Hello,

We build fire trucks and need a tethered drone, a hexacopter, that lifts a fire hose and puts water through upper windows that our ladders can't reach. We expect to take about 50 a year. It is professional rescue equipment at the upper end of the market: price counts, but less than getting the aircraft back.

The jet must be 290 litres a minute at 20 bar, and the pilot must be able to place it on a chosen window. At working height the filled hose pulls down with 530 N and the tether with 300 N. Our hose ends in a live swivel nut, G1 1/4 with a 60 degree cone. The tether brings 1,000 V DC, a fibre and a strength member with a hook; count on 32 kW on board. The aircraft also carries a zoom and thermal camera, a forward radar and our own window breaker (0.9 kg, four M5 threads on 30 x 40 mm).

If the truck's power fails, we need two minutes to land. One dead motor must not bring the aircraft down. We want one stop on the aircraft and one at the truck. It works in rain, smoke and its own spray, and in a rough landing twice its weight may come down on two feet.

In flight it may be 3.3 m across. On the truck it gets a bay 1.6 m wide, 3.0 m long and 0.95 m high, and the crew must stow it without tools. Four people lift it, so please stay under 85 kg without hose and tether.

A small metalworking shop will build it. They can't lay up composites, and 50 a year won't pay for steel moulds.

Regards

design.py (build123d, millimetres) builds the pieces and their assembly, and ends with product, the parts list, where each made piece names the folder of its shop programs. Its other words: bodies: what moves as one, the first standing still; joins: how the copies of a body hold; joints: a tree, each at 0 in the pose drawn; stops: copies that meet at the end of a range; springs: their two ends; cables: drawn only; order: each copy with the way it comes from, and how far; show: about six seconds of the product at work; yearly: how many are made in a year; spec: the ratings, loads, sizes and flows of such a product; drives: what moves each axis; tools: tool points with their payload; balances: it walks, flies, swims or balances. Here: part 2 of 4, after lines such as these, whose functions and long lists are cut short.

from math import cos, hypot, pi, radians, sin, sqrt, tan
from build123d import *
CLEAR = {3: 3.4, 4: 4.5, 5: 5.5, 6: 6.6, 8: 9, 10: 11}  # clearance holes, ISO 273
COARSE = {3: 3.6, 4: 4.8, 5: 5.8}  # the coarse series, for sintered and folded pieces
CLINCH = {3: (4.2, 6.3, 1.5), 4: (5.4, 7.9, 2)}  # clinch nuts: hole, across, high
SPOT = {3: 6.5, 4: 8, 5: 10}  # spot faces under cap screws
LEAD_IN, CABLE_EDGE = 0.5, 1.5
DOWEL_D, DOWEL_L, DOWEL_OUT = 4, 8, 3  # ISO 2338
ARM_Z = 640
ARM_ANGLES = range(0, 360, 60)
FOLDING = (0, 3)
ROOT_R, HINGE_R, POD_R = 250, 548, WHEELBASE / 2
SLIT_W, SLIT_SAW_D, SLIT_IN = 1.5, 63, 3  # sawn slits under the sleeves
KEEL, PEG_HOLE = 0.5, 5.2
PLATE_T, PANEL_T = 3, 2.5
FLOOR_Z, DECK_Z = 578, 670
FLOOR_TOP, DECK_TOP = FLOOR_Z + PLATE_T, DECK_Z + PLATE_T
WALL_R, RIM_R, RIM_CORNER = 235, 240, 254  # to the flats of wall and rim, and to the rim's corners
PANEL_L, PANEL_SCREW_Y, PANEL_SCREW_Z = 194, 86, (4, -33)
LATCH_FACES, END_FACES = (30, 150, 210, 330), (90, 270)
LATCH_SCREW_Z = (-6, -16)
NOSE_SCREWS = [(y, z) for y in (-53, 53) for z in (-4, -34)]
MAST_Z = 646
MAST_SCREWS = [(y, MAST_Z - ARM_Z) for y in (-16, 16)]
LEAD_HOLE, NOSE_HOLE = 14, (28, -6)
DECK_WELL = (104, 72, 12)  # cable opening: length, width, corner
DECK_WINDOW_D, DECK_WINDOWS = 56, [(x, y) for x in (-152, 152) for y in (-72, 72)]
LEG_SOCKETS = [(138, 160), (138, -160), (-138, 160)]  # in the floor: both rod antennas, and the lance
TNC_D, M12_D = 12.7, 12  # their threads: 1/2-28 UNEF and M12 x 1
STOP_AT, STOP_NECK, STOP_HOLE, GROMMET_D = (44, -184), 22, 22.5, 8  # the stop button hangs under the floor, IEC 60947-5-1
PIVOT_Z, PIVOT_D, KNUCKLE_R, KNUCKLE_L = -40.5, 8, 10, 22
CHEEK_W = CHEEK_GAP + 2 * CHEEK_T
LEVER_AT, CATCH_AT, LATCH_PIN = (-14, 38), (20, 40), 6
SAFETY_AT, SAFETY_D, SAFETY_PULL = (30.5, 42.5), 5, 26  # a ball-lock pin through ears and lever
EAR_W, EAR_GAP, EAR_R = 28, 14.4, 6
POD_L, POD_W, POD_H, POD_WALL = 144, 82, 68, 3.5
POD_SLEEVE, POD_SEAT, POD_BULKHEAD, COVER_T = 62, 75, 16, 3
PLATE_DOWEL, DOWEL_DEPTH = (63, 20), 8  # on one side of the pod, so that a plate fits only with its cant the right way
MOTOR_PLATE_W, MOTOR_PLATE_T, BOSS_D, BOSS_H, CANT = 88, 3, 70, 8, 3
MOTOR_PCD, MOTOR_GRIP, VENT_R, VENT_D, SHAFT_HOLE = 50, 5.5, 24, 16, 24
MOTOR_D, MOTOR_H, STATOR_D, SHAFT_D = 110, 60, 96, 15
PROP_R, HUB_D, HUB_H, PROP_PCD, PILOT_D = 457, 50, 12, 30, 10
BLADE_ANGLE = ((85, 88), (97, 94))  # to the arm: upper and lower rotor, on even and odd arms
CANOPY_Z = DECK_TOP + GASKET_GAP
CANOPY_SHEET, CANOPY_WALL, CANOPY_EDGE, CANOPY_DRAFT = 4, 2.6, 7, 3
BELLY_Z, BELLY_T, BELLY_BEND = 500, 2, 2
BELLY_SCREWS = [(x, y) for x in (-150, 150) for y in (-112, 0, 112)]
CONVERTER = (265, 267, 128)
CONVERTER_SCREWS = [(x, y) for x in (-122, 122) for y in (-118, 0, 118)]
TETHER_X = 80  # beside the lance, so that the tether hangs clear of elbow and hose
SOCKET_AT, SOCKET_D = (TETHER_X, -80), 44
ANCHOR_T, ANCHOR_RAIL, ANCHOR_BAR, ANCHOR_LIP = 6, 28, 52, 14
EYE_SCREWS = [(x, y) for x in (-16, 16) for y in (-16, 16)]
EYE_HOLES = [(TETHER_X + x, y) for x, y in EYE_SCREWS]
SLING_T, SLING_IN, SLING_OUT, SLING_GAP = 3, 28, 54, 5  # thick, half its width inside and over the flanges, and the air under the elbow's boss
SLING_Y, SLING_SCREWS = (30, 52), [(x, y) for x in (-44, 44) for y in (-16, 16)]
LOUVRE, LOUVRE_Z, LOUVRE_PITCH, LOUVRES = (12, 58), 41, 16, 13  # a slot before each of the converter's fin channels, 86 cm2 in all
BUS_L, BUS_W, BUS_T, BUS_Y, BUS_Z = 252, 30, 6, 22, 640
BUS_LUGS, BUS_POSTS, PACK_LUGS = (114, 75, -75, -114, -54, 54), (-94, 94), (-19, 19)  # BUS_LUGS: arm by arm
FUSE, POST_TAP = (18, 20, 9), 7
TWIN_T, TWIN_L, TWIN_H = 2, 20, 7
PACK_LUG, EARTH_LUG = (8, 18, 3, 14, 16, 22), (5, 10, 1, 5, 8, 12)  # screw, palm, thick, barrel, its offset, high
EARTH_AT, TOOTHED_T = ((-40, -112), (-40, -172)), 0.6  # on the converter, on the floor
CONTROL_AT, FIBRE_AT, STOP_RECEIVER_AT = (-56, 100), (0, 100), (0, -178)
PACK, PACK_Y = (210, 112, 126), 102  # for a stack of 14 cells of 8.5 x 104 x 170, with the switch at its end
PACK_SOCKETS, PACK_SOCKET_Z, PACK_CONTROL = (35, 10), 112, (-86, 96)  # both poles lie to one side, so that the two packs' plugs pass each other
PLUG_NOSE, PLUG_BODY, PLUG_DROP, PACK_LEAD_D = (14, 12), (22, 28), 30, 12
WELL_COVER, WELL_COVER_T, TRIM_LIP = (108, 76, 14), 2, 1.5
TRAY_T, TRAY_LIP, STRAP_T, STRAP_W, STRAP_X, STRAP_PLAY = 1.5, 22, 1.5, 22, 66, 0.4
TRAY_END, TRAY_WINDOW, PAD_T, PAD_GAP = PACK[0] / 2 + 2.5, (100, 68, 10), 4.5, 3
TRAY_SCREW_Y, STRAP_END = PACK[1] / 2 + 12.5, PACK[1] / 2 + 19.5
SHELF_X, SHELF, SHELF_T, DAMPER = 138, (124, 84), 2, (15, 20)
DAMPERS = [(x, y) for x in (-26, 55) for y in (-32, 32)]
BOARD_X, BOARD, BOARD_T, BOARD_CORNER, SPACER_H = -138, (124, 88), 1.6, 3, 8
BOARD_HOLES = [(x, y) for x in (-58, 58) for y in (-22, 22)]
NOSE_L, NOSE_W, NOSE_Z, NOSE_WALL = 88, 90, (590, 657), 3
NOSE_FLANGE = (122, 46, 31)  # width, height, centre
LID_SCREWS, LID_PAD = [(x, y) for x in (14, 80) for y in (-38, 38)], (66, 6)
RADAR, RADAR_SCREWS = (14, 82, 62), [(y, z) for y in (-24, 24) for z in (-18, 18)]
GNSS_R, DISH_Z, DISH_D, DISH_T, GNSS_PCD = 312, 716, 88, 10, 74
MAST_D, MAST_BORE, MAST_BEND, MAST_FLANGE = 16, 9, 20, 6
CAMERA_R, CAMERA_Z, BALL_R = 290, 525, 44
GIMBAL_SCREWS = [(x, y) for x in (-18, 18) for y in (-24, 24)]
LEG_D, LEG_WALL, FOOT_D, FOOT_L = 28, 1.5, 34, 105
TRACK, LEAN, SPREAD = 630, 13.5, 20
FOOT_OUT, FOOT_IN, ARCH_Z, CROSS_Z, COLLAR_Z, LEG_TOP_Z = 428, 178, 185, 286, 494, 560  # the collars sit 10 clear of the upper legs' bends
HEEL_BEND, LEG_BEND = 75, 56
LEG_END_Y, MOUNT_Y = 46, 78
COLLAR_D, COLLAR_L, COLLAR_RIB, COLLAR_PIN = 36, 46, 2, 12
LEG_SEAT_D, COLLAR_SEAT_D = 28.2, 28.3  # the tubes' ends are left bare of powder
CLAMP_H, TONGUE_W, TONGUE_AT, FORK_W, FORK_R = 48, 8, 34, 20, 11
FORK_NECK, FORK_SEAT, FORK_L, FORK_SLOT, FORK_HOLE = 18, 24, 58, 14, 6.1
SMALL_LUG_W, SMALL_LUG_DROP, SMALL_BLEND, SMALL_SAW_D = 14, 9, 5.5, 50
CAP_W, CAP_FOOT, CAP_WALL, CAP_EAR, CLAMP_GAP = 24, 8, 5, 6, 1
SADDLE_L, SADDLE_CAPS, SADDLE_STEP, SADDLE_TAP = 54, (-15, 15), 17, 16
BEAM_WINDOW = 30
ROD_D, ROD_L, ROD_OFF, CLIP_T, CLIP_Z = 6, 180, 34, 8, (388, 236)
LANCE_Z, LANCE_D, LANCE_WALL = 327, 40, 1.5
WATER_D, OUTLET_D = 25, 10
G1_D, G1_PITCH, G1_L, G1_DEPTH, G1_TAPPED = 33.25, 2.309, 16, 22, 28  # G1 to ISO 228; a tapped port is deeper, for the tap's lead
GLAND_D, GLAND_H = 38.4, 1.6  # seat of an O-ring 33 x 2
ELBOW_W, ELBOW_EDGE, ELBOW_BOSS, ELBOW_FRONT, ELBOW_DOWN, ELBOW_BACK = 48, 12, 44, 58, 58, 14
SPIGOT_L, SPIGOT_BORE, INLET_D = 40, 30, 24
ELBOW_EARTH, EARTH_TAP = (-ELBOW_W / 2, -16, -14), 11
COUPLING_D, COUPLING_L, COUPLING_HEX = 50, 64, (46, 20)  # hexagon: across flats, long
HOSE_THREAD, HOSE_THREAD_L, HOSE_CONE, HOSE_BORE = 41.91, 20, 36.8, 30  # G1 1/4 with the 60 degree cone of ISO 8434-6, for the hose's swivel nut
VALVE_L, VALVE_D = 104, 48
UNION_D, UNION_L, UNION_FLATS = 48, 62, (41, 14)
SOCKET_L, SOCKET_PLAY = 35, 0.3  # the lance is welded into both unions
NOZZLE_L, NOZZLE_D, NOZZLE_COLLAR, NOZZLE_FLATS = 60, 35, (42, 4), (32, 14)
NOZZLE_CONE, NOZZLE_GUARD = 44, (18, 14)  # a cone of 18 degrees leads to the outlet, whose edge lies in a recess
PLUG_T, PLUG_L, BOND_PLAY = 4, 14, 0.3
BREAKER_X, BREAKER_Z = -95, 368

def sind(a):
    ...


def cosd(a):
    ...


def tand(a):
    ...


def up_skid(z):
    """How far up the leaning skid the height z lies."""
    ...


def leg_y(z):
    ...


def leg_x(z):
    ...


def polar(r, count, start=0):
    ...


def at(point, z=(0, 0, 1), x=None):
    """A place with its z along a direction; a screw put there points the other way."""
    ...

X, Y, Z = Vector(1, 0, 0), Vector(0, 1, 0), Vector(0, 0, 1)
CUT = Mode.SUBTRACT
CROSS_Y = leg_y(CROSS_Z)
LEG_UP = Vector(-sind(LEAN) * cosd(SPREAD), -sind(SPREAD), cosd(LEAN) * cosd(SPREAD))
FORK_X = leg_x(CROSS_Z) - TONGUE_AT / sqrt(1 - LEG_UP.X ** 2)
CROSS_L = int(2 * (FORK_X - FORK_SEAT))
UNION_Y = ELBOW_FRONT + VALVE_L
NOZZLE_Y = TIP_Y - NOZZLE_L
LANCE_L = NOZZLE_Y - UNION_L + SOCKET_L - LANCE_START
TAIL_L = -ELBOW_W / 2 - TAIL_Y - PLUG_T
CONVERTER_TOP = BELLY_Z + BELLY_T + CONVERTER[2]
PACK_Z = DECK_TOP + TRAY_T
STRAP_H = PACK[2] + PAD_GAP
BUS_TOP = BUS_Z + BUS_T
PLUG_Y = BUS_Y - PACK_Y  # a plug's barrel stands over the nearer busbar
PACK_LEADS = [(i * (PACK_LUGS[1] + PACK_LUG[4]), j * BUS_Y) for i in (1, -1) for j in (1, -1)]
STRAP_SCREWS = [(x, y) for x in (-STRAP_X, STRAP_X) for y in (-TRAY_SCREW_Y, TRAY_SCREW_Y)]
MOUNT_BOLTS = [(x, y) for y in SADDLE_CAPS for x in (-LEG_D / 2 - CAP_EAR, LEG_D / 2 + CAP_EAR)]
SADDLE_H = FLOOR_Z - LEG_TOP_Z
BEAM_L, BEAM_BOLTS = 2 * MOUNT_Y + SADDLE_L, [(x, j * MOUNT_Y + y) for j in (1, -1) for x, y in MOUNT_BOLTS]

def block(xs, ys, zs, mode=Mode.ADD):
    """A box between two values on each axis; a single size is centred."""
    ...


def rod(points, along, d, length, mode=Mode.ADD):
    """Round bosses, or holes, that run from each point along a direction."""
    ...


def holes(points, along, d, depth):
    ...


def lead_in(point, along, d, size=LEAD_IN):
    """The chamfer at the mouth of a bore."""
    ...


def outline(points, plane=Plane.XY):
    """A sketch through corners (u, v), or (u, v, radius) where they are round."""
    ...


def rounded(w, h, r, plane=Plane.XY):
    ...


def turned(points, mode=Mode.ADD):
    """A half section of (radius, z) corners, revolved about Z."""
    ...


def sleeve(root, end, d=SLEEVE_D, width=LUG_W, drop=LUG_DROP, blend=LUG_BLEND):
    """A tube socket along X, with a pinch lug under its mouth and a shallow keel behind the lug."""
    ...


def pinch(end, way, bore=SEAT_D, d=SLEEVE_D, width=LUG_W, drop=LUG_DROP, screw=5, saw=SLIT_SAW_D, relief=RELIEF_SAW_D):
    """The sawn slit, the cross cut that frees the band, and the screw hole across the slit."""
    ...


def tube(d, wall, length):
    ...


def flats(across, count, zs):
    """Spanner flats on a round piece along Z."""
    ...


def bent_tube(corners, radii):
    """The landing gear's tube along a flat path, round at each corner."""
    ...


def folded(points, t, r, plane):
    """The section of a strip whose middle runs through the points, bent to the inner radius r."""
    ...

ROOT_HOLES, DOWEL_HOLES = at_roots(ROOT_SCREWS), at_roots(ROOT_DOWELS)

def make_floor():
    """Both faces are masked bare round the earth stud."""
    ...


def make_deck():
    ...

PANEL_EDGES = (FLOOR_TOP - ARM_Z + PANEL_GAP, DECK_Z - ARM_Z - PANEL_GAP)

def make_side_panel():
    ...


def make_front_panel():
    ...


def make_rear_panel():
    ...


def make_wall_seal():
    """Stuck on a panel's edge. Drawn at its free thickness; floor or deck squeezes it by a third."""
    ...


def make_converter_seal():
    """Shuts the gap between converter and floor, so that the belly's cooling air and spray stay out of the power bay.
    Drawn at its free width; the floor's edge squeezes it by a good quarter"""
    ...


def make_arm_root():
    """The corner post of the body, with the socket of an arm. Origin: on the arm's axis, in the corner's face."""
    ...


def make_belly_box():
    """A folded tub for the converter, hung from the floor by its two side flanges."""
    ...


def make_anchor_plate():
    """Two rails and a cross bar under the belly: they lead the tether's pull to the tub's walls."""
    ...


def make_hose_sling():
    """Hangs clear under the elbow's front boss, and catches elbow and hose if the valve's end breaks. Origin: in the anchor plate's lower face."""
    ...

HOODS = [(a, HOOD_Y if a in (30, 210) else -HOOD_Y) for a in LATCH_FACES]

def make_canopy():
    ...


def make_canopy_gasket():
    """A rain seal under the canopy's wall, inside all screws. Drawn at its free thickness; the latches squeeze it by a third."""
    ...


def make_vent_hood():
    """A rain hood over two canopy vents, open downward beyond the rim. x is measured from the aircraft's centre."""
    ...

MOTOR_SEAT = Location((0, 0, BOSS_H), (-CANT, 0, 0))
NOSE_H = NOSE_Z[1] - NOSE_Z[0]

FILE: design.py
def make_nose():
    """Carries radar, camera and front mast. x runs forward from the front panel, z up from its underside."""
    w = NOSE_WALL
    with BuildPart() as part:
        extrude(outline([(0, -NOSE_W / 2), (NOSE_L, -NOSE_W / 2, 4), (NOSE_L, NOSE_W / 2, 4), (0, NOSE_W / 2)]), NOSE_H)
        block((w, NOSE_L - w), NOSE_W - 2 * w, (w, NOSE_H), CUT)
        for x, y in LID_SCREWS:
            block((x - 5, x + 5), (y - 4, y + 4), (NOSE_H - 12, NOSE_H))
        holes([(x, y, NOSE_H) for x, y in LID_SCREWS], -Z, 2.3, 12)
        extrude(rounded(*NOSE_FLANGE[:2], 6, Plane((0, 0, NOSE_FLANGE[2]), Y, X)), w)
        holes([(0, y, ARM_Z + z - NOSE_Z[0]) for y, z in NOSE_SCREWS], X, COARSE[4], w)
        block((0, w), 54, (10, NOSE_H - 6), CUT)
        holes([(NOSE_L, y, NOSE_H / 2 + z) for y, z in RADAR_SCREWS], -X, COARSE[3], w)
        holes([(NOSE_L, 0, NOSE_H / 2)], -X, LEAD_HOLE, w)
        holes([(CAMERA_R - WALL_R + x, y) for x, y in GIMBAL_SCREWS], Z, COARSE[3], w)
        holes([(CAMERA_R - WALL_R, 0)], Z, LEAD_HOLE, w)
    return part.part


def dish(x, z):
    """The seat of a satellite antenna on its mast."""
    rod([(x, 0, z)], Z, DISH_D, DISH_T)
    with Locations((x, 0, z)):
        Cone(MAST_D / 2, MAST_D, 6, align=(Align.CENTER, Align.CENTER, Align.MAX))
    holes([(x + u, v, z) for u, v in polar(GNSS_PCD / 2, 3)], Z, 2.3, DISH_T)
    holes([(x, 0, z + 3)], Z, GNSS_PCD - 12, DISH_T)


def make_front_mast():
    """The lid of the nose, with the post of the front antenna."""
    x, top = GNSS_R - WALL_R, DISH_Z - NOSE_Z[1]
    with BuildPart() as part:
        extrude(outline([(0, -NOSE_W / 2), (NOSE_L, -NOSE_W / 2, 4), (NOSE_L, NOSE_W / 2, 4), (0, NOSE_W / 2)]), NOSE_WALL)
        extrude(rounded(MAST_D + 2, 36, 6, Plane((x, 0, 0))), top)
        block((NOSE_WALL + 1, NOSE_L - NOSE_WALL - 1), LID_PAD[0], (-LID_PAD[1], 0))
        dish(x, top)
        holes([(x, 0, -LID_PAD[1])], Z, MAST_BORE, LID_PAD[1] + top + DISH_T)
        holes(LID_SCREWS, Z, COARSE[3], NOSE_WALL)
        holes([(u, v, top) for u, v in LID_SCREWS], Z, SPOT[3], DISH_T)  # for the driver, under the antenna
    return part.part


def make_rear_mast():
    """A hollow elbow on a flange. x runs out from the rear panel."""
    x, top = GNSS_R - WALL_R, DISH_Z - MAST_Z
    with BuildLine() as path:
        FilletPolyline((0, 0, 0), (x, 0, 0), (x, 0, top + 3), radius=MAST_BEND)
    with BuildPart() as part:
        with BuildSketch(Plane.YZ):
            Circle(MAST_D / 2)
        sweep(path=path.wire())
        extrude(rounded(44, 24, 6, Plane.YZ), MAST_FLANGE)
        dish(x, top)
        rod([(0, 0, 0)], -X, LEAD_HOLE - 0.6, 3)  # pilot, which also guards the lead
        with BuildSketch(Plane.YZ):
            Circle(MAST_BORE / 2)
        sweep(path=path.wire(), mode=CUT)
        holes([(0, 0, 0)], -X, MAST_BORE, 3)
        holes([(0, y, 0) for y, z in MAST_SCREWS], X, COARSE[4], MAST_FLANGE)
    return part.part


def make_satellite_antenna():
    with BuildPart() as part:
        turned([(0, 0), (42, 0), (42, 3), (32, 3), (31, 22, 5), (0, 24)])
        holes(polar(GNSS_PCD / 2, 3), Z, CLEAR[3], 3)
    return part.part


def make_radar():
    with BuildPart() as part:
        extrude(rounded(*RADAR[1:], 4, Plane.YZ), RADAR[0])
        chamfer(part.edges().group_by(Axis.X)[-1], 1.5)
        holes([(0, y, z) for y, z in RADAR_SCREWS], X, 3, 8)
    return part.part


GIMBAL_H = NOSE_Z[0] - CAMERA_Z


def make_gimbal_base():
    """The gimbal's four parts have their origin in the ball's centre, and look along +X.
    The base is two plates with four rubber damping balls between them, one solid here"""
    with BuildPart() as part:
        for z in (GIMBAL_H, GIMBAL_H - 9):
            extrude(rounded(50, 62, 6, Plane.XY.offset(z)), -2)
        rod([(x, y, GIMBAL_H) for x, y in GIMBAL_SCREWS], -Z, 11, 9)
        rod([(0, 0, GIMBAL_H - 4)], -Z, 46, 9)
        holes([(x, y, GIMBAL_H) for x, y in GIMBAL_SCREWS], -Z, 3, 7)
        holes([(0, 0, GIMBAL_H - 13)], Z, 12.1, 6)
    return part.part


def make_gimbal_yaw_arm():
    top = GIMBAL_H - 13.1
    with BuildPart() as part:
        rod([(0, 0, top)], -Z, 48, 6)
        rod([(0, 0, top)], Z, 12, 5)
        extrude(outline([(0, top - 1), (-68, top - 1, 22), (-68, 0), (-60, 0), (-60, top - 6, 16), (0, top - 6)], Plane.XZ), 14, both=True)
        rod([(-70, 0, 0)], X, 42, 16)
        holes([(-54, 0, 0)], -X, 12.1, 6)
    return part.part


def make_gimbal_roll_arm():
    side = [(-53.9, 44, 26), (0, 44), (0, 37), (-47, 37, 18)]
    with BuildPart() as part:
        extrude(outline(side + [(p[0], -p[1], *p[2:]) for p in side[::-1]]), 11, both=True)
        rod([(-53.9, 0, 0)], X, 40, 6)
        rod([(-53.9, 0, 0)], -X, 12, 5)
        for s in (1, -1):
            rod([(0, s * 36.1, 0)], s * Y, 38, 9)
            holes([(0, s * 36.1, 0)], s * Y, 12.1, 6)
    return part.part


def make_camera():
    with BuildPart() as part:
        Sphere(BALL_R, rotation=(90, 0, 0))
        block(2 * BALL_R + 2, 72, 2 * BALL_R + 2, Mode.INTERSECT)
        rod([(0, -41, 0)], Y, 12, 82)
        holes([(BALL_R - 12, 0, 12)], X, 28, 14)  # zoom lens
        holes([(BALL_R - 14, 0, -18)], X, 22, 14)  # thermal lens
    return part.part


def make_lens(d):
    with BuildPart() as part:
        rod([(0, 0, 0)], X, d, 3)
    return part.part


# ---------------------------------------------------------------- landing gear

LEG_LINE = Vector(-sind(SPREAD), cosd(SPREAD))  # up a leg, in the skid's own plane


def on_leg(z, side=1):
    return Vector(side * leg_y(z), up_skid(z))


def skid_corners():
    half = [on_leg(COLLAR_Z) - LEG_LINE * (COLLAR_RIB / 2), Vector(FOOT_OUT, 0), Vector(FOOT_IN, 0),
            Vector(FOOT_IN - up_skid(ARCH_Z) * tand(SPREAD), up_skid(ARCH_Z))]
    return half + [Vector(-p.X, p.Y) for p in half[::-1]], [HEEL_BEND, *[LEG_BEND] * 4, HEEL_BEND]


def upper_leg_corners():
    return [on_leg(COLLAR_Z) + LEG_LINE * (COLLAR_RIB / 2), on_leg(LEG_TOP_Z), Vector(LEG_END_Y, up_skid(LEG_TOP_Z))], [LEG_BEND]


def ring_screw_hole(side):
    """Where the ring screw enters a leg of the skid, and its way."""
    across = Vector(side * cosd(SPREAD), sind(SPREAD))
    centre = on_leg(COLLAR_Z) - LEG_LINE * COLLAR_PIN
    return Vector(side * centre.X, centre.Y) + across * LEG_D / 2, -across


def make_skid():
    """Two legs, two feet and the arch between them, in one plane: x along the aircraft, z outward."""
    with BuildPart() as part:
        bent_tube(*skid_corners())
        for s in (1, -1):
            entry, across = ring_screw_hole(s)
            holes([entry - across], across, CLEAR[5], LEG_D + 2)
    return part.part


def make_upper_leg():
    with BuildPart() as part:
        bent_tube(*upper_leg_corners())
        holes([on_leg(COLLAR_Z) + LEG_LINE * COLLAR_PIN + Z * LEG_D], -Z, CLEAR[4], 2 * LEG_D)
    return part.part


def make_leg_collar():
    """Joins skid and upper leg: a rib takes the landing load, a ring screw holds the skid."""
    r, bore, end, rib = COLLAR_D / 2, COLLAR_SEAT_D / 2, COLLAR_L / 2, COLLAR_RIB / 2
    half = [(bore - 2, rib), (bore, rib), (bore, end - LEAD_IN), (bore + LEAD_IN, end), (r - 1, end), (r, end - 1)]
    with BuildPart() as part:
        turned(half + [(u, -v) for u, v in half[::-1]])
        holes([(0, r, COLLAR_PIN)], -Y, CLEAR[4], COLLAR_D)
        holes([(0, 0, -COLLAR_PIN)], X, PEG_HOLE, r)
        holes([(0, 0, -COLLAR_PIN)], -X, 5, r)
    return part.part


def make_foot_sleeve():
    with BuildPart() as part:
        tube(FOOT_D, (FOOT_D - LEG_D) / 2, FOOT_L)
    return part.part


CLAMP_SCREWS = [(-COLLAR_D / 2 - 4, SMALL_LUG_W / 2 - 2, z) for z in (-13, 13)]


def make_leg_clamp():
    """A slit collar round the leg (along Z), with a tongue for the cross tube's fork."""
    r, half = COLLAR_D / 2, CLAMP_H / 2
    with BuildPart() as part:
        with BuildSketch() as plan:
            Circle(r)
            Rectangle(TONGUE_AT + FORK_R, TONGUE_W, align=(Align.MIN, Align.CENTER))
            Rectangle(r + SMALL_LUG_DROP, SMALL_LUG_W, align=(Align.MAX, Align.CENTER))
            fillet([v for v in plan.vertices() if abs(hypot(v.X, v.Y) - r) < 1e-3], SMALL_BLEND)
        extrude(amount=half, both=True)
        for s in (1, -1):
            extrude(outline([(r + 4, s * half), (TONGUE_AT + 4, s * 10), (TONGUE_AT + FORK_R, s * 4), (TONGUE_AT + FORK_R, s * half)], Plane.XZ), r, both=True, mode=CUT)
        holes([(0, 0, half)], -Z, LEG_SEAT_D, CLAMP_H)
        for s in (1, -1):
            lead_in((0, 0, s * half), -s * Z, LEG_SEAT_D)
        block((-r - SMALL_LUG_DROP, 0), SLIT_W, CLAMP_H, CUT)
        holes(CLAMP_SCREWS, Y, SPOT[4], r)
        holes(CLAMP_SCREWS, -Y, CLEAR[4], SMALL_LUG_W / 2 - 2)
        holes([(x, 0, z) for x, y, z in CLAMP_SCREWS], -Y, 4, r)
        holes([(TONGUE_AT, r, 0)], -Y, FORK_HOLE, 2 * r)
    return part.part


SMALL_SLEEVE = dict(d=COLLAR_D, width=SMALL_LUG_W, drop=SMALL_LUG_DROP)


def make_cross_fork():
    """The end of a cross tube. Origin: on the bolt through the leg clamp's tongue; x runs along the tube."""
    with BuildPart() as part:
        extrude(outline([(FORK_NECK, -FORK_R), (FORK_NECK, FORK_R), (-FORK_R, FORK_R, 10), (-FORK_R, -FORK_R, 10)], Plane.XZ), FORK_W / 2, both=True)
        block((-FORK_R, FORK_SLOT), TONGUE_W + 0.2, 2 * FORK_R, CUT)
        sleeve(FORK_NECK, FORK_L, blend=SMALL_BLEND, **SMALL_SLEEVE)
        holes([(FORK_L, 0, 0)], -X, LEG_SEAT_D, FORK_L - FORK_SEAT)
        lead_in((FORK_L, 0, 0), -X, LEG_SEAT_D)
        pinch(FORK_L, 1, LEG_SEAT_D, screw=4, saw=SMALL_SAW_D, relief=SLIT_SAW_D, **SMALL_SLEEVE)
        holes([(0, FORK_W / 2, 0)], -Y, FORK_HOLE, FORK_W)
    return part.part


def make_cross_tube():
    with BuildPart() as part:
        tube(LEG_D, LEG_WALL, CROSS_L)
    return part.part


def cap(d):
    """The cap of a split clamp on a tube along Y. It stands off the split, so that its screws squeeze."""
    r, low, foot = d / 2, CLAMP_GAP / 2, CLAMP_GAP / 2 + CAP_FOOT
    with BuildPart() as part:
        with BuildSketch(Plane.XZ) as side:
            Circle(r + CAP_WALL)
            Rectangle(d + 4 * CAP_EAR, 2 * foot)
            split(bisect_by=Plane.XZ.offset(-low), keep=Keep.BOTTOM)
            fillet([v for v in side.vertices() if abs(v.Y - foot) < 1e-3 and abs(v.X) < r + CAP_EAR], 4.5)
            Circle(r, mode=CUT)
        extrude(amount=CAP_W / 2, both=True)
        ears = [(s * (r + CAP_EAR), 0, foot) for s in (1, -1)]
        holes(ears, -Z, CLEAR[5], foot)
        holes(ears, Z, SPOT[5], r)
    return part.part


def make_tube_cap():
    return cap(LEG_D)


def make_lance_cap():
    return cap(LANCE_D)


def make_tube_saddle():
    """Lies between a tube along Y and a flat face; two caps and four through-bolts draw it tight."""
    with BuildPart() as part:
        block(LEG_D + 4 * CAP_EAR, SADDLE_L, (CLAMP_GAP / 2, SADDLE_H))
        holes([(0, SADDLE_L / 2, 0)], -Y, LEG_D, SADDLE_L)
        holes(MOUNT_BOLTS, Z, CLEAR[5], SADDLE_H)
    return part.part


def make_leg_beam():
    """Under the floor, it seats both upper legs of a side, so that their moments meet in it and spare floor and collars"""
    with BuildPart() as part:
        block(LEG_D + 4 * CAP_EAR, BEAM_L, (CLAMP_GAP / 2, SADDLE_H))
        extrude(rounded(BEAM_WINDOW, BEAM_L - 2 * SADDLE_L, 6.5), SADDLE_H, mode=CUT)
        holes([(0, BEAM_L / 2, 0)], -Y, LEG_D, BEAM_L)
        holes(BEAM_BOLTS, Z, CLEAR[5], SADDLE_H)
    return part.part


def make_lance_saddle():
    """A cross tube along X under the lance along Y. Origin: on the cross tube's axis."""
    rise, low = LANCE_Z - CROSS_Z, CLAMP_GAP / 2
    with BuildPart() as part:
        block(CAP_W, LEG_D + 4 * CAP_EAR, (low, SADDLE_STEP))
        block(LANCE_D + 4 * CAP_EAR, CAP_W, (SADDLE_STEP, rise - low))
        holes([(-CAP_W, 0, 0)], X, LEG_D, 2 * CAP_W)
        holes([(0, -CAP_W, rise)], Y, LANCE_D, 2 * CAP_W)
        holes([(0, s * (LEG_D / 2 + CAP_EAR), 0) for s in (1, -1)], Z, 5, SADDLE_STEP)
        holes([(s * (LANCE_D / 2 + CAP_EAR), 0, rise - low) for s in (1, -1)], -Z, 5, SADDLE_TAP)
    return part.part


CLIP_SCREW, CLIP_LUG = (-LEG_D / 2 - 7, 4, 0), 13


def make_rod_clip():
    """Pinches a leg (along Z) and holds a rod antenna beside it."""
    with BuildPart() as part:
        with BuildSketch():
            Circle(LEG_D / 2 + 3)
            SlotCenterPoint((ROD_OFF / 2, 0), (ROD_OFF, 0), ROD_D + 6)
            with Locations((0, CLIP_SCREW[1])):
                Rectangle(LEG_D / 2 + 12, CLIP_LUG, align=(Align.MAX, Align.MAX))
            Circle(LEG_D / 2, mode=CUT)
            Rectangle(LEG_D, SLIT_W, align=(Align.MAX, Align.CENTER), mode=CUT)
        extrude(amount=CLIP_T / 2, both=True)
        holes([(ROD_OFF, 0, CLIP_T)], -Z, ROD_D + 0.2, 2 * CLIP_T)
        holes([CLIP_SCREW], -Y, CLEAR[3], CLIP_SCREW[1])
        holes([CLIP_SCREW], -Y, 2.3, CLIP_LUG)
    return part.part


def make_rod_antenna():
    with BuildPart() as part:
        turned([(0, 0), (4.5, 0), (4.5, 8), (0, 8)])
        turned([(0, 0), (ROD_D / 2, 0), (ROD_D / 2, -ROD_L + 8, 2), (0, -ROD_L + 8)])
    return part.part


# ---------------------------------------------------------------- lance

def water_port(mouth, way):
    """A G1 socket with the seat of an O-ring at its mouth."""
    holes([mouth], way, G1_D, G1_TAPPED)
    holes([mouth], way, GLAND_D, GLAND_H)


def make_inlet_elbow():
    """Turns the water from the hose below into the lance along +Y; the dry tail tube goes over its spigot."""
    half = ELBOW_W / 2
    with BuildPart() as part:
        Box(ELBOW_W, ELBOW_W, ELBOW_W)
        fillet(part.edges().filter_by(Axis.Y).group_by(Axis.Z)[-1], ELBOW_EDGE)
        rod([(0, 0, 0)], Y, ELBOW_BOSS, ELBOW_FRONT)
        rod([(0, 0, 0)], -Z, ELBOW_BOSS, ELBOW_DOWN)
        rod([(0, -half, 0)], -Y, LANCE_D - 2 * LANCE_WALL - BOND_PLAY, SPIGOT_L)
        holes([(0, -half - SPIGOT_L, 0)], Y, SPIGOT_BORE, SPIGOT_L)
        water_port((0, ELBOW_FRONT, 0), -Y)
        water_port((0, 0, -ELBOW_DOWN), Z)
        holes([(0, ELBOW_FRONT, 0)], -Y, WATER_D, ELBOW_FRONT + ELBOW_BACK)
        holes([(0, 0, -ELBOW_DOWN)], Z, INLET_D, ELBOW_DOWN)
        holes([ELBOW_EARTH], X, 5, EARTH_TAP)
    return part.part


RELIEF_W, G1_RELIEF, HOSE_RELIEF = 4, 29.5, 38.2
G1_STUD = [(G1_D / 2 - 1.5, G1_L), (G1_D / 2, G1_L - 1.5), (G1_D / 2, RELIEF_W), (G1_RELIEF / 2, RELIEF_W), (G1_RELIEF / 2, 0)]
HOSE_SHOULDER = HOSE_THREAD_L + RELIEF_W - COUPLING_L
COUPLING_BODY = [(COUPLING_D / 2 - 1, 0), (COUPLING_D / 2, -1), (COUPLING_D / 2, HOSE_SHOULDER + 1), (COUPLING_D / 2 - 1, HOSE_SHOULDER)]
HOSE_STUD = [(HOSE_RELIEF / 2, HOSE_SHOULDER), (HOSE_RELIEF / 2, HOSE_SHOULDER - RELIEF_W), (HOSE_THREAD / 2, HOSE_SHOULDER - RELIEF_W),
             (HOSE_THREAD / 2, 1.5 - COUPLING_L), (HOSE_THREAD / 2 - 1.5, -COUPLING_L)]
COUPLING_INSIDE = [(HOSE_CONE / 2, -COUPLING_L), (HOSE_BORE / 2, (HOSE_CONE - HOSE_BORE) / 2 / tand(30) - COUPLING_L), (HOSE_BORE / 2, -20), (INLET_D / 2, -8), (INLET_D / 2, G1_L)]


def make_hose_coupling():
    """The hose screws on, and hangs in the thread. The truck's hose ends in a live swivel, so that yaw doesn't twist it."""
    with BuildPart() as part:
        turned(G1_STUD + COUPLING_BODY + HOSE_STUD + COUPLING_INSIDE)
        flats(COUPLING_HEX[0], 6, (HOSE_SHOULDER, HOSE_SHOULDER + COUPLING_HEX[1]))
    return part.part


SOCKET_FLOOR, SOCKET_R = UNION_L - SOCKET_L, (LANCE_D + SOCKET_PLAY) / 2
UNION_OUTSIDE = [(UNION_D / 2 - 1, 0), (UNION_D / 2, 1), (UNION_D / 2, UNION_L - 1), (UNION_D / 2 - 1, UNION_L)]
UNION_SOCKET = [(SOCKET_R + LEAD_IN, UNION_L), (SOCKET_R, UNION_L - LEAD_IN), (SOCKET_R, SOCKET_FLOOR), (WATER_D / 2 + 3, SOCKET_FLOOR), (WATER_D / 2, SOCKET_FLOOR - 3)]
UNION_PORT = [(WATER_D / 2, G1_DEPTH), (G1_D / 2, G1_DEPTH), (G1_D / 2, GLAND_H), (GLAND_D / 2, GLAND_H), (GLAND_D / 2, 0)]


def make_lance_union():
    """One is welded on each end of the lance: the rear one screws off the valve for transport, the front one takes the nozzle."""
    with BuildPart() as part:
        turned(UNION_OUTSIDE + UNION_SOCKET + UNION_PORT)
        flats(UNION_FLATS[0], 2, (0, UNION_FLATS[1]))
    return part.part


NOZZLE_OUTSIDE = [(NOZZLE_COLLAR[0] / 2, 0), (NOZZLE_COLLAR[0] / 2, NOZZLE_COLLAR[1]), (NOZZLE_D / 2, NOZZLE_COLLAR[1] + 6), (NOZZLE_D / 2, NOZZLE_L - 5), (NOZZLE_D / 2 - 5, NOZZLE_L)]
NOZZLE_INSIDE = [(NOZZLE_GUARD[0] / 2, NOZZLE_L), (NOZZLE_GUARD[0] / 2, NOZZLE_L - NOZZLE_GUARD[1]), (OUTLET_D / 2, NOZZLE_L - NOZZLE_GUARD[1]),
                 (OUTLET_D / 2, NOZZLE_CONE - G1_L), (WATER_D / 2 - 0.5, -G1_L)]


def make_nozzle():
    """A smooth-bore tip, which screws off to be changed or cleared: 290 litres a minute at 20 bar."""
    with BuildPart() as part:
        turned([(r, -z) for r, z in G1_STUD] + NOZZLE_OUTSIDE + NOZZLE_INSIDE)
        flats(NOZZLE_FLATS[0], 2, (NOZZLE_L - NOZZLE_FLATS[1], NOZZLE_L))
    return part.part


PLUG_R = (LANCE_D - BOND_PLAY) / 2 - LANCE_WALL
PLUG_OUTSIDE = [(PLUG_R - LEAD_IN, PLUG_L), (PLUG_R, PLUG_L - LEAD_IN), (PLUG_R, 0), (LANCE_D / 2, 0), (LANCE_D / 2, 2 - PLUG_T), (LANCE_D / 2 - 2, -PLUG_T)]


def make_tail_plug():
    with BuildPart() as part:
        turned([(0, PLUG_L), *PLUG_OUTSIDE, (0, -PLUG_T)])
    return part.part


def make_lance_tube():
    with BuildPart() as part:
        tube(LANCE_D, LANCE_WALL, LANCE_L)
    return part.part


def make_tail_tube():
    with BuildPart() as part:
        tube(LANCE_D, LANCE_WALL, TAIL_L)
    return part.part


VALVE_BALL, STEM_D = 38, 10


def make_valve_body():
    """A bought ball valve along Y, with its flat gear motor underneath; drawn open."""
    with BuildPart() as part:
        rod([(0, -VALVE_L / 2, 0)], Y, VALVE_D - 4, VALVE_L)
        rod([(0, -26, 0)], Y, VALVE_D, 52)
        rod([(0, -VALVE_L / 2 - G1_L, 0)], Y, G1_D, VALVE_L + 2 * G1_L)
        rod([(0, 0, 0)], -Z, 30, 32)
        extrude(rounded(112, 50, 5, Plane((34, 0, -30))), -24)
        holes([(0, -VALVE_L, 0)], Y, WATER_D, 2 * VALVE_L)
        Sphere(VALVE_BALL / 2 + 0.03, mode=CUT)
        holes([(0, 0, 0)], -Z, STEM_D + 0.06, 44)
    return part.part


def make_valve_ball():
    with BuildPart() as part:
        Sphere(VALVE_BALL / 2)
        rod([(0, 0, 0)], -Z, STEM_D, 43.9)
        holes([(0, -VALVE_BALL, 0)], Y, WATER_D, 2 * VALVE_BALL)
    return part.part


def make_window_breaker():
    """A bought unit, along Y over its foot. Origin: on the axis of the front cross tube."""
    z = BREAKER_Z - CROSS_Z
    with BuildPart() as part:
        block(SADDLE_L, LEG_D + 4 * CAP_EAR, (SADDLE_H, SADDLE_H + 16))
        extrude(outline([(-150, 34, 6), (-10, SADDLE_H + 12), (-10, 38), (-44, 66, 10), (-44, z), (-150, z)], Plane.YZ), 13, both=True)
        rod([(0, -287, z)], Y, 30, 230)
        rod([(0, -60, z)], Y, 27, 60)
        rod([(0, 0, z)], Y, 22, 72)
        block(22, (-62, -30), (z, z + 26))
        rod([(16, -140, 52)], Y, 34, 90)
        holes([(0, 72, z)], -Y, 14, 60)
        holes([(y, x, SADDLE_H) for x, y in MOUNT_BOLTS], Z, 5, 12)
    return part.part


# ---------------------------------------------------------------- power and avionics

def make_converter():
    w, l, h = CONVERTER
    posts = [(0, s * BUS_Y, h) for s in (1, -1)]
    with BuildPart() as part:
        extrude(rounded(w, l, 6), h)
        with Locations((0, l / 2 - 45, 35)), GridLocations(LOUVRE_PITCH, 0, LOUVRES, 1):  # cooling fins behind the belly's slots
            Box(10, 90, 70, mode=CUT)
        rod([SOCKET_AT], -Z, SOCKET_D, 22)
        holes([(*SOCKET_AT, -22)], Z, SOCKET_D - 8, 14)
        rod(posts, Z, 24, BUS_Z - CONVERTER_TOP)
        holes([(x, y, BUS_Z - BELLY_Z - BELLY_T) for x, y, z in posts], -Z, 10, 14)
        rod([(*CONTROL_AT, h)], Z, 16, 6)  # control socket
        holes([(x, s * BUS_Y, h) for x in BUS_POSTS for s in (1, -1)] + [(*EARTH_AT[0], h)], -Z, 5, 9)
        holes(CONVERTER_SCREWS, Z, 6, 15)
    return part.part


def make_busbar():
    with BuildPart() as part:
        extrude(rounded(BUS_L, BUS_W, 5), BUS_T)
        holes([(0, 0)], Z, CLEAR[10], BUS_T)
        holes([(x, 0) for x in BUS_POSTS], Z, CLEAR[5], BUS_T)
        holes([(x, 0) for x in BUS_LUGS], Z, 6, BUS_T)
        holes([(x, 0) for x in PACK_LUGS], Z, PACK_LUG[0], BUS_T)
    return part.part


def make_twin_lug():
    """A crimped lug that takes the leads of both controllers of a pod."""
    with BuildPart() as part:
        with BuildSketch():
            SlotCenterPoint((4, 0), (0, 0), 12)
        extrude(amount=TWIN_T)
        with BuildSketch(Plane((TWIN_L, 0, TWIN_H / 2), Y, X)):
            SlotOverall(13, TWIN_H)
        extrude(amount=-12)
        holes([(0, 0)], Z, 6.4, TWIN_T)
    return part.part


def make_arm_fuse():
    """A terminal fuse: it lies between busbar and lug, and its insulated bolt holds all three together."""
    with BuildPart() as part:
        extrude(rounded(*FUSE[:2], 2), FUSE[2])
        holes([(0, 0)], Z, CLEAR[6], FUSE[2])
    return part.part


def angle_lug(screw_d, palm, t, barrel, off, high):
    """A crimped lug whose barrel stands upright beside the screw."""
    with BuildPart() as part:
        rod([(0, 0, 0)], Z, palm, t)
        block((0, off), barrel - 1, (0, t))
        rod([(off, 0, 0)], Z, barrel, high)
        holes([(0, 0)], Z, screw_d + 0.4, t)
    return part.part


def post(d, h, thread, stud, depth):
    """A spacer with a stud below and a tapped hole above."""
    with BuildPart() as part:
        rod([(0, 0, 0)], Z, d, h)
        rod([(0, 0, 0)], -Z, thread, stud)
        holes([(0, 0, h)], -Z, thread, depth)
    return part.part


def make_damper():
    """A neck of silicone gel between two caps: 0.7 N/mm, which tunes the 0.25 kg shelf to 16 Hz, far under the rotors' 40 to 125 Hz."""
    r, h = DAMPER[0] / 2, DAMPER[1]
    with BuildPart() as part:
        turned([(0, -6), (2, -6), (2, 0), (r, 0), (r, 2), (4, 2, 1), (4, h - 7, 1), (r, h - 7), (r, h), (0, h)])
        holes([(0, 0, h)], -Z, 4, 6)
    return part.part

def make_battery():
    l, w, h = PACK
    mouths = [(x, -w / 2 - 6, PACK_SOCKET_Z) for x in PACK_SOCKETS]
    with BuildPart() as part:
        extrude(rounded(l, w, 10), h)
        fillet(part.edges().group_by(Axis.Z)[-1], 4)
        rod(mouths, Y, 20, 6)
        holes(mouths, Y, PLUG_NOSE[0], PLUG_NOSE[1] + 1)
        extrude(rounded(12, 16, 1, Plane((PACK_CONTROL[0], -w / 2, PACK_CONTROL[1]), X, Y)), 8, mode=CUT)  # control socket
    return part.part


def make_battery_plug():
    """A keyed, latching right-angle plug of one pole. Origin: in its socket's mouth."""
    with BuildPart() as part:
        rod([(0, 0, 0)], Y, *PLUG_NOSE)
        rod([(0, 0, 0)], -Y, *PLUG_BODY)
        rod([(0, PLUG_Y + PACK[1] / 2 + 6, 0)], -Z, PACK_LEAD_D + 4, PLUG_DROP)
    return part.part


def make_stop_button():
    """Head and threaded neck; z points up through the floor. The contact blocks with their nut are the other piece."""
    with BuildPart() as part:
        turned([(0, -28), (12, -28, 3), (16, -24), (16, -18), (9, -16), (9, -8), (14.5, -8), (14.5, 0), (STOP_NECK / 2, 0), (STOP_NECK / 2, 14), (0, 14)])
    return part.part


def make_stop_contacts():
    with BuildPart() as part:
        extrude(rounded(32, 36, 2), 42)
        holes([(0, 0)], Z, STOP_NECK, 14)
    return part.part


def make_battery_tray():
    x = TRAY_END
    with BuildPart() as part:
        extrude(folded([(-x, TRAY_LIP), (-x, TRAY_T / 2), (x, TRAY_T / 2), (x, TRAY_LIP)], TRAY_T, TRAY_T, Plane.XZ), PACK[1] / 2, both=True)
        for s in (1, -1):
            block((s * STRAP_X - STRAP_W / 2, s * STRAP_X + STRAP_W / 2), 2 * STRAP_END, (0, TRAY_T))
        extrude(rounded(*TRAY_WINDOW), TRAY_T, mode=CUT)
        holes(STRAP_SCREWS, Z, CLEAR[4], TRAY_T)
    return part.part


STRAP_SIDE = PACK[1] / 2 + STRAP_PLAY + STRAP_T / 2


def make_battery_strap():
    y, out, low, high = STRAP_SIDE, STRAP_END, STRAP_T / 2, STRAP_H + STRAP_T / 2
    with BuildPart() as part:
        extrude(folded([(-out, low), (-y, low), (-y, high), (y, high), (y, low), (out, low)], STRAP_T, STRAP_T, Plane.YZ), STRAP_W / 2, both=True)
        holes([(0, s * TRAY_SCREW_Y) for s in (1, -1)], Z, CLEAR[4], STRAP_T)
    return part.part


def make_strap_pad():
    """Drawn at its free thickness; the strap squeezes it by a third."""
    with BuildPart() as part:
        block(STRAP_W, PACK[1] - 10, (-PAD_T, 0))
    return part.part


def make_avionics_shelf():
    with BuildPart() as part:
        extrude(rounded(*SHELF, 6), SHELF_T)
        holes(DAMPERS, Z, CLEAR[4], SHELF_T)
    return part.part


def make_distribution_board():
    with BuildPart() as part:
        extrude(rounded(*BOARD, BOARD_CORNER), BOARD_T)
        holes(BOARD_HOLES, Z, 3.2, BOARD_T)
    return part.part


def module(l, w, h):
    """A boxed bought module, with a row of sockets on top."""
    with BuildPart() as part:
        extrude(rounded(l, w, 3), h)
        block(l - 10, 8, (h, h + 3))
    return part.part


def make_well_trim():
    """Rubber edging round the deck's cable opening."""
    l, w, r = DECK_WELL
    with BuildPart() as part:
        extrude(rounded(l + 6, w + 6, r + 3, Plane.XY.offset(-TRIM_LIP)), PLATE_T + 2 * TRIM_LIP)
        extrude(rounded(l + 8, w + 8, r + 4), PLATE_T, mode=CUT)
        extrude(rounded(l, w, r), PLATE_T)
        extrude(rounded(l - 4, w - 4, r - 2), 2 * PLATE_T, both=True, mode=CUT)
    return part.part


def make_well_cover():
    """Keeps tools and drips off the busbars. The packs' leads slip into their holes through slits."""
    with BuildPart() as part:
        extrude(rounded(*WELL_COVER), WELL_COVER_T)
        holes(PACK_LEADS, Z, PACK_LEAD_D, WELL_COVER_T)
        for x, y in PACK_LEADS:
            block((x - 1, x + 1), (y, 2 * y), (0, WELL_COVER_T), CUT)
    return part.part


# ---------------------------------------------------------------- small bought parts

CAP_HEAD = {3: (5.5, 3, 2.5), 4: (7, 4, 3), 5: (8.5, 5, 4), 6: (10, 6, 5), 10: (16, 10, 8)}  # across, high, key
BUTTON_HEAD = {3: (5.7, 1.65, 2), 4: (7.6, 2.2, 2.5), 5: (9.5, 2.75, 3), 6: (10.5, 3.3, 4), 8: (14, 4.4, 5)}
E_CLIP, CLIP_THICK = (11, 4.1), 0.7  # DIN 6799: across, mouth
WASHER_M6 = (12, 6.4, 1.6)
SOCKET_BODY = (17, 3, 22, 14)  # of a panel socket: across flats, flange, below the floor with its plug, thread
LOCK_NUT = {4: (7, 3.2, 5), 5: (8, 4.7, 6.2), 6: (10, 5.2, 7)}  # across flats, hexagon, overall


def screw(d, length, button=False):
    across, high, key = (BUTTON_HEAD if button else CAP_HEAD)[d]
    top = [(across / 2, 0.15 * high), (0.45 * across, 0.4 * high), (0.22 * across + 0.3, high)] if button else [(across / 2, high)]
    with BuildPart() as part:
        turned([(0, -length), (d / 2, -length), (d / 2, 0), (across / 2, 0), *top, (0, high)])
        with BuildSketch(Plane.XY.offset(high)):
            RegularPolygon(key / 2, 6, major_radius=False)
        extrude(amount=-0.55 * high, mode=CUT)
    return part.part


def tapping_screw(length):
    with BuildPart() as part:
        turned([(0, -length), (1.45, 1.5 - length), (1.45, 0), (2.8, 0), (2.8, 1.4), (1.8, 2.2), (0, 2.2)])
    return part.part


def lock_nut(d):
    flats, high, overall = LOCK_NUT[d]
    with BuildPart() as part:
        with BuildSketch():
            RegularPolygon(flats / 2, 6, major_radius=False)
        extrude(amount=high)
        rod([(0, 0, 0)], Z, 0.93 * flats, overall)
        holes([(0, 0, 0)], Z, d, overall)
    return part.part


def clinch_nut(d):
    shank, across, high = CLINCH[d]
    with BuildPart() as part:
        turned([(d / 2, -0.9), (shank / 2, -0.9), (shank / 2, 0), (across / 2, 0), (across / 2, high), (d / 2, high)])
    return part.part


def e_clip(groove):
    across, mouth = E_CLIP
    with BuildPart() as part:
        turned([(groove / 2, 0), (across / 2, 0), (across / 2, CLIP_THICK), (groove / 2, CLIP_THICK)])
        block((0, across), mouth, 2, CUT)
    return part.part


def washer(across, bore, t):
    with BuildPart() as part:
        rod([(0, 0, 0)], Z, across, t)
        holes([(0, 0, 0)], Z, bore, t)
    return part.part


def make_dowel():
    r = DOWEL_D / 2
    with BuildPart() as part:
        turned([(0, 0), (r - 0.4, 0), (r, 0.4), (r, DOWEL_L - 0.4), (r - 0.4, DOWEL_L), (0, DOWEL_L)])
    return part.part


def socket_nut(d):
    with BuildPart() as part:
        with BuildSketch():
            RegularPolygon(SOCKET_BODY[0] / 2, 6, major_radius=False)
        extrude(amount=SOCKET_BODY[1])
        holes([(0, 0, 0)], Z, d, SOCKET_BODY[1])
    return part.part


def panel_socket(d):
    """A sealed socket under the floor, drawn with the plug that is screwed onto it"""
    across, flange, below, thread = SOCKET_BODY
    with BuildPart() as part:
        turned([(0, -below), (4, -below), (7, 6 - below), (7, -flange), (across / 2, -flange), (across / 2, 0), (d / 2, 0), (d / 2, thread), (0, thread)])
    return part.part


def make_o_ring():
    with BuildPart() as part:
        Torus(17.5, 1)
    return part.part


def grommet(d, t):
    """Snaps into a hole in a wall of this thickness"""
    r = d / 2
    with BuildPart() as part:
        turned([(r - 1, -1), (r + 1.5, -1, 0.6), (r + 1.5, 0), (r, 0), (r, t), (r + 1.5, t), (r + 1.5, t + 1, 0.6), (r - 1, t + 1)])
    return part.part


def make_lead_bush():
    """Lines the vent through which a motor's leads pass"""
    r, length = VENT_D / 2 + 0.2, BOSS_H - 0.5
    with BuildPart() as part:
        turned([(r - 1, -1), (r + 1.5, -1, 0.6), (r + 1.5, 0), (r, 0), (r, length - LEAD_IN), (r - LEAD_IN, length), (r - 1, length)])
    return part.part


def make_ring_screw():
    with BuildPart() as part:
        turned([(0, -40), (2.5, -40), (2.5, 0), (4.5, 0), (4.5, 4), (0, 4)])
        with Locations((0, 0, 12)):
            Torus(9, 1.6, rotation=(90, 0, 0))
    return part.part


def make_tether_eye():
    with BuildPart() as part:
        extrude(rounded(46, 46, 5), 3)
        with Locations((0, 0, 13)):
            Torus(13, 3.5, rotation=(90, 0, 0))
        split(bisect_by=Plane.XY)
        holes(EYE_SCREWS, Z, CLEAR[5], 3)
    return part.part


def make_draw_latch():
    """A shut toggle latch on a wall: y is the height above the arms, z points outward. Its hook draws the canopy's flange down.
    Base, lever and hook are one solid here"""
    rim, top = RIM_R - WALL_R, CANOPY_Z + CANOPY_WALL - ARM_Z
    hook = [(top, -2), (top + 2, -2), (top + 2, rim + 3, 2), (16, rim + 3), (16, rim + 0.2), (top, rim + 0.2)]
    with BuildPart() as part:
        block(22, (-22, 22), (0, 1.5))
        block(24, (0, 22), (0, rim + 5))
        for s in (1, -1):
            block((s * 6, s * 12), (-20, 0), (0, rim + 3))
        extrude(outline(hook, Plane.YZ), 8, both=True)
        holes([(0, z) for z in LATCH_SCREW_Z], Z, CLEAR[3], 1.5)
    return part.part


# ---------------------------------------------------------------- where the copies stand

def each(frames, *places):
    """Every place in every frame, frame by frame."""
    return [frame * place for frame in frames for place in places]


def down(point):
    """A screw driven upward, from below."""
    return at(point, -Z, X)


ARM = [Location((0, 0, ARM_Z), (0, 0, a)) for a in ARM_ANGLES]
ROOT, POD = each(ARM, Pos(ROOT_R, 0, 0)), each(ARM, Pos(POD_R, 0, 0))
HINGE = each([ARM[k] for k in FOLDING], Pos(HINGE_R, 0, 0))
PLATE = [pod * Rot(0, flip, 0) * Rot(0, 0, 180 * (k % 2)) * Pos(0, 0, POD_H / 2) for k, pod in enumerate(POD) for flip in (0, 180)]
MOTOR = each(PLATE, MOTOR_SEAT)
BELL = [m * Rot(0, 0, BLADE_ANGLE[k // 2 % 2][k % 2]) for k, m in enumerate(MOTOR)]
PROP = [b * Pos(0, 0, MOTOR_H + HUB_H / 2) * Rot(0, 180 * (k % 2), 0) for k, b in enumerate(BELL)]
CLOCKWISE = [k for k in range(12) if k // 2 % 2 == k % 2]
ANTICLOCKWISE = [k for k in range(12) if k not in CLOCKWISE]
OUTWARD = [1 if (k // 2 + k) % 2 == 0 else -1 for k in range(12)]  # the side of a motor plate's x that faces away from the body
CASE = each(POD, at((0, POD_W / 2, 0), Y, X), at((0, -POD_W / 2, 0), -Y, X))
COVER = each(POD, at((POD_L / 2 - COVER_T, 0, 0), X, Y))
WALL = {a: Location((0, 0, ARM_Z), (0, 0, a)) * at((WALL_R - PANEL_T, 0, 0), X, Y) for a in LATCH_FACES + END_FACES}
SIDE = [WALL[a] for a in LATCH_FACES]
FRONT, REAR = (WALL[a] for a in END_FACES)
NOSE = Location((0, WALL_R, NOSE_Z[0]), (0, 0, 90))
GIMBAL = Location((0, CAMERA_R, CAMERA_Z), (0, 0, 90))
GNSS = [Location((0, s * GNSS_R, DISH_Z + DISH_T), (0, 0, s * 90)) for s in (1, -1)]
PACKS = [Location((0, s * PACK_Y, PACK_Z), (0, 0, 90 - 90 * s)) for s in (1, -1)]
STRAP = each(PACKS, Pos(-STRAP_X, 0, 0), Pos(STRAP_X, 0, 0))
BUS = [Pos(0, s * BUS_Y, BUS_Z) for s in (1, -1)]  # plus, minus
FUSES = [Pos(x, BUS_Y, BUS_TOP) for x in BUS_LUGS]
CROSSINGS = {1: Vector(BUS_POSTS[1], BUS_Y), 2: Vector(BUS_POSTS[0], BUS_Y)}  # where the front arms' minus leads pass between the fuses
LUG_AIMS = [[aim, CROSSINGS.get(k, aim)] for k, aim in enumerate(Vector(x, y) for x, y in polar(ROOT_R - 70, 6))]
TWIN_LUGS = [at((x, y, z), Z, aim - Vector(x, y)) for x, aims in zip(BUS_LUGS, LUG_AIMS) for y, z, aim in zip((BUS_Y, -BUS_Y), (BUS_TOP + FUSE[2], BUS_TOP), aims)]
BATTERY_LUGS = each(BUS, *[at((x, 0, BUS_T), Z, X * x) for x in PACK_LUGS])
PLUGS = each(PACKS, *[Pos(x, -PACK[1] / 2 - 6, PACK_SOCKET_Z) for x in PACK_SOCKETS])  # plus, minus
BARE_SPOTS = [at((*EARTH_AT[1], FLOOR_TOP), Z, -Y), at((*EARTH_AT[1], FLOOR_Z), -Z, -X), Pos(0, 0, LANCE_Z) * at(ELBOW_EARTH, -X, Z)]
EARTH_LUGS = [at((*EARTH_AT[0], CONVERTER_TOP), Z, Y), *each(BARE_SPOTS, Pos(0, 0, TOOTHED_T))]
LEG_SOCKET = [Pos(x, y, FLOOR_Z) for x, y in LEG_SOCKETS]
PLATE_DOWELS = [pod * at((-PLATE_DOWEL[0], (1 - 2 * (k % 2)) * PLATE_DOWEL[1], s * (POD_H / 2 + DOWEL_OUT)), -s * Z) for k, pod in enumerate(POD) for s in (1, -1)]
PIN_END = each(HINGE, at((0, -CHEEK_W / 2, PIVOT_Z), -Y))
SAFETY = each(HINGE, at((SAFETY_AT[0], EAR_W / 2, SAFETY_AT[1]), Y))
UNIONS = [Pos(0, 0, LANCE_Z) * at((0, y, 0), s * Y, X) for y, s in ((UNION_Y, 1), (NOZZLE_Y, -1))]
LATCH_PINS = each(HINGE, *[at((x, EAR_W / 2, z), Y, -Z) for x, z in (LEVER_AT, CATCH_AT)])
SKID = [Rot(0, 0, a) * at((TRACK / 2, 0, FOOT_D / 2), (cosd(LEAN), 0, sind(LEAN)), Y) for a in (0, 180)]
LEG = each(SKID, Rot(0, 0, 0), Rot(0, 180, 0))  # right front, right rear, left rear, left front
LEG_SIDES = [(1, 1), (1, -1), (-1, -1), (-1, 1)]
COLLAR = each(LEG, at(on_leg(COLLAR_Z), LEG_LINE, (cosd(SPREAD), sind(SPREAD), 0)))
FOOT_MID = (FOOT_OUT - HEEL_BEND * tand(45 + SPREAD / 2) + FOOT_IN + LEG_BEND * tand(45 - SPREAD / 2)) / 2
LEG_AXIS = [Vector(i * LEG_UP.X, j * LEG_UP.Y, LEG_UP.Z) for i, j in LEG_SIDES]
FORK = [at((i * FORK_X, j * CROSS_Y, CROSS_Z), (0, up.Y, up.Z), -i * X) for (i, j), up in zip(LEG_SIDES, LEG_AXIS)]
CLAMP = [at(fork.position, up, -i * (X - up * up.X)) * Pos(-TONGUE_AT, 0, 0) for fork, up, (i, j) in zip(FORK, LEG_AXIS, LEG_SIDES)]
MOUNT = [Pos(i * leg_x(LEG_TOP_Z), j * MOUNT_Y, LEG_TOP_Z) for i, j in LEG_SIDES]
BREAKER = Pos(BREAKER_X, CROSS_Y, CROSS_Z)
SADDLE = BREAKER * Rot(0, 0, 90)
CROSSING = [Pos(0, s * CROSS_Y, CROSS_Z) for s in (1, -1)]
TUBE_CAP = each([*MOUNT, SADDLE], *[down((0, y, 0)) for y in SADDLE_CAPS]) + each(CROSSING, at((0, 0, 0), -Z, Y))
LANCE_CAP = each(CROSSING, Pos(0, 0, LANCE_Z - CROSS_Z))
CLIP = [LEG[k] * at(on_leg(z), LEG_LINE, Z * (1 - 2 * k)) for k in (0, 1) for z in CLIP_Z]
ON_LANCE = Pos(0, 0, LANCE_Z)


def cap_screws(d):
    return [Pos(s * (d / 2 + CAP_EAR), 0, CLAMP_GAP / 2 + CAP_FOOT) for s in (1, -1)]


if __name__ == "__main__":
    def copies(piece, places):
        return [place * piece for place in places]

    assembly = Compound(children=[
        Pos(0, 0, FLOOR_Z) * make_floor(),  # Floor-1
        Pos(0, 0, DECK_Z) * make_deck(),  # Deck-1
        Pos(*STOP_AT, DECK_Z) * grommet(GROMMET_D, PLATE_T),  # Grommet-1
        *copies(grommet(DECK_WINDOW_D, PLATE_T), [Pos(x, y, DECK_Z) for x, y in DECK_WINDOWS]),  # Window grommet
        *copies(panel_socket(TNC_D), LEG_SOCKET[:2]),  # Antenna socket
        *copies(socket_nut(TNC_D), each(LEG_SOCKET[:2], Pos(0, 0, PLATE_T))),  # Antenna socket nut
        LEG_SOCKET[2] * panel_socket(M12_D),  # Lance socket-1
        LEG_SOCKET[2] * Pos(0, 0, PLATE_T) * socket_nut(M12_D),  # Lance socket nut-1
        Pos(*STOP_AT, FLOOR_Z) * make_stop_button(),  # Stop button-1
        Pos(*STOP_AT, FLOOR_TOP) * make_stop_contacts(),  # Stop contacts-1
        Pos(*STOP_RECEIVER_AT, DECK_TOP) * module(50, 24, 16),  # Stop receiver-1
        *copies(make_arm_root(), ROOT),  # Arm root
        *copies(make_dowel(), [Pos(x, y, FLOOR_TOP - DOWEL_OUT) for x, y in DOWEL_HOLES]),  # Root dowel
        *copies(screw(5, 12, True), [down((x, y, FLOOR_Z)) for x, y in ROOT_HOLES]),  # Floor screw
        *copies(screw(5, 12, True), [Pos(x, y, DECK_TOP) for x, y in ROOT_HOLES]),  # Deck screw
        *copies(make_side_panel(), SIDE),  # Side panel
        FRONT * make_front_panel(),  # Front panel-1
        REAR * make_rear_panel(),  # Rear panel-1
        *copies(make_wall_seal(), each(WALL.values(), *[at((0, y, PANEL_T / 2), s * Y, X) for y, s in zip(PANEL_EDGES, (-1, 1))])),  # Wall seal
        *copies(screw(4, 10, True), each(WALL.values(), *[Pos(s * PANEL_SCREW_Y, z, PANEL_T) for s in (1, -1) for z in PANEL_SCREW_Z])),  # Panel screw
        *copies(clinch_nut(3), each(SIDE, *[down((0, z, 0)) for z in LATCH_SCREW_Z])),  # Clinch nut
        *copies(make_draw_latch(), each(SIDE, Pos(0, 0, PANEL_T))),  # Canopy latch
        *copies(screw(3, 6, True), each(SIDE, *[Pos(0, z, PANEL_T + 1.5) for z in LATCH_SCREW_Z])),  # Latch screw
        Pos(0, 0, DECK_TOP) * make_canopy_gasket(),  # Canopy gasket-1
        Pos(0, 0, CANOPY_Z) * make_canopy(),  # Canopy-1
        *copies(make_vent_hood(), [Rot(0, 0, a) * Pos(0, y, CANOPY_Z) for a, y in HOODS]),  # Vent hood

        Pos(0, 0, BELLY_Z) * make_belly_box(),  # Belly box-1
        *copies(screw(5, 12, True), [down((x, y, FLOOR_Z - BELLY_T)) for x, y in BELLY_SCREWS]),  # Belly screw
        *copies(lock_nut(5), [Pos(x, y, FLOOR_TOP) for x, y in BELLY_SCREWS]),  # Belly nut
        Pos(0, 0, BELLY_Z + BELLY_T) * make_converter(),  # Converter-1
        Pos(0, 0, FLOOR_Z) * make_converter_seal(),  # Converter seal-1
        Pos(0, 0, BELLY_Z - ANCHOR_T) * make_anchor_plate(),  # Anchor plate-1
        *copies(screw(6, 20, True), [down((x, y, BELLY_Z - ANCHOR_T)) for x, y in CONVERTER_SCREWS]),  # Converter screw
        down((TETHER_X, 0, BELLY_Z - ANCHOR_T)) * make_tether_eye(),  # Tether eye-1
        *copies(screw(5, 8, True), [down((x, y, BELLY_Z - ANCHOR_T - 3)) for x, y in EYE_HOLES]),  # Eye screw
        Pos(0, 0, BELLY_Z - ANCHOR_T) * make_hose_sling(),  # Hose sling-1
        *copies(screw(5, 8, True), [down((x, y, BELLY_Z - ANCHOR_T - SLING_T)) for x, y in SLING_SCREWS]),  # Sling screw
        *copies(make_busbar(), BUS),  # Busbar
        *copies(post(16, BUS_Z - CONVERTER_TOP, 5, 7, POST_TAP), each(BUS, *[Pos(x, 0, CONVERTER_TOP - BUS_Z) for x in BUS_POSTS])),  # Bus insulator
        *copies(screw(5, 12, True), each(BUS, *[Pos(x, 0, BUS_T) for x in BUS_POSTS])),  # Insulator screw
        *copies(screw(10, 16), each(BUS, Pos(0, 0, BUS_T))),  # Terminal bolt
        *copies(make_arm_fuse(), FUSES),  # Arm fuse
        *copies(make_twin_lug(), TWIN_LUGS),  # Arm lug
        *copies(screw(6, 18, True), each(TWIN_LUGS[::2], Pos(0, 0, TWIN_T))),  # Fuse bolt
        *copies(screw(6, 8, True), each(TWIN_LUGS[1::2], Pos(0, 0, TWIN_T))),  # Lug screw
        *copies(angle_lug(*PACK_LUG), BATTERY_LUGS),  # Battery lug
        *copies(screw(8, 10, True), each(BATTERY_LUGS, Pos(0, 0, PACK_LUG[2]))),  # Battery lug screw
        *copies(washer(10, 5.3, TOOTHED_T), BARE_SPOTS),  # Earth washer
        *copies(angle_lug(*EARTH_LUG), EARTH_LUGS),  # Earth lug
        *copies(screw(5, 8, True), each(EARTH_LUGS[::3], Pos(0, 0, EARTH_LUG[2]))),  # Earth screw
        EARTH_LUGS[2] * Pos(0, 0, EARTH_LUG[2]) * screw(5, 16, True),  # Earth stud-1
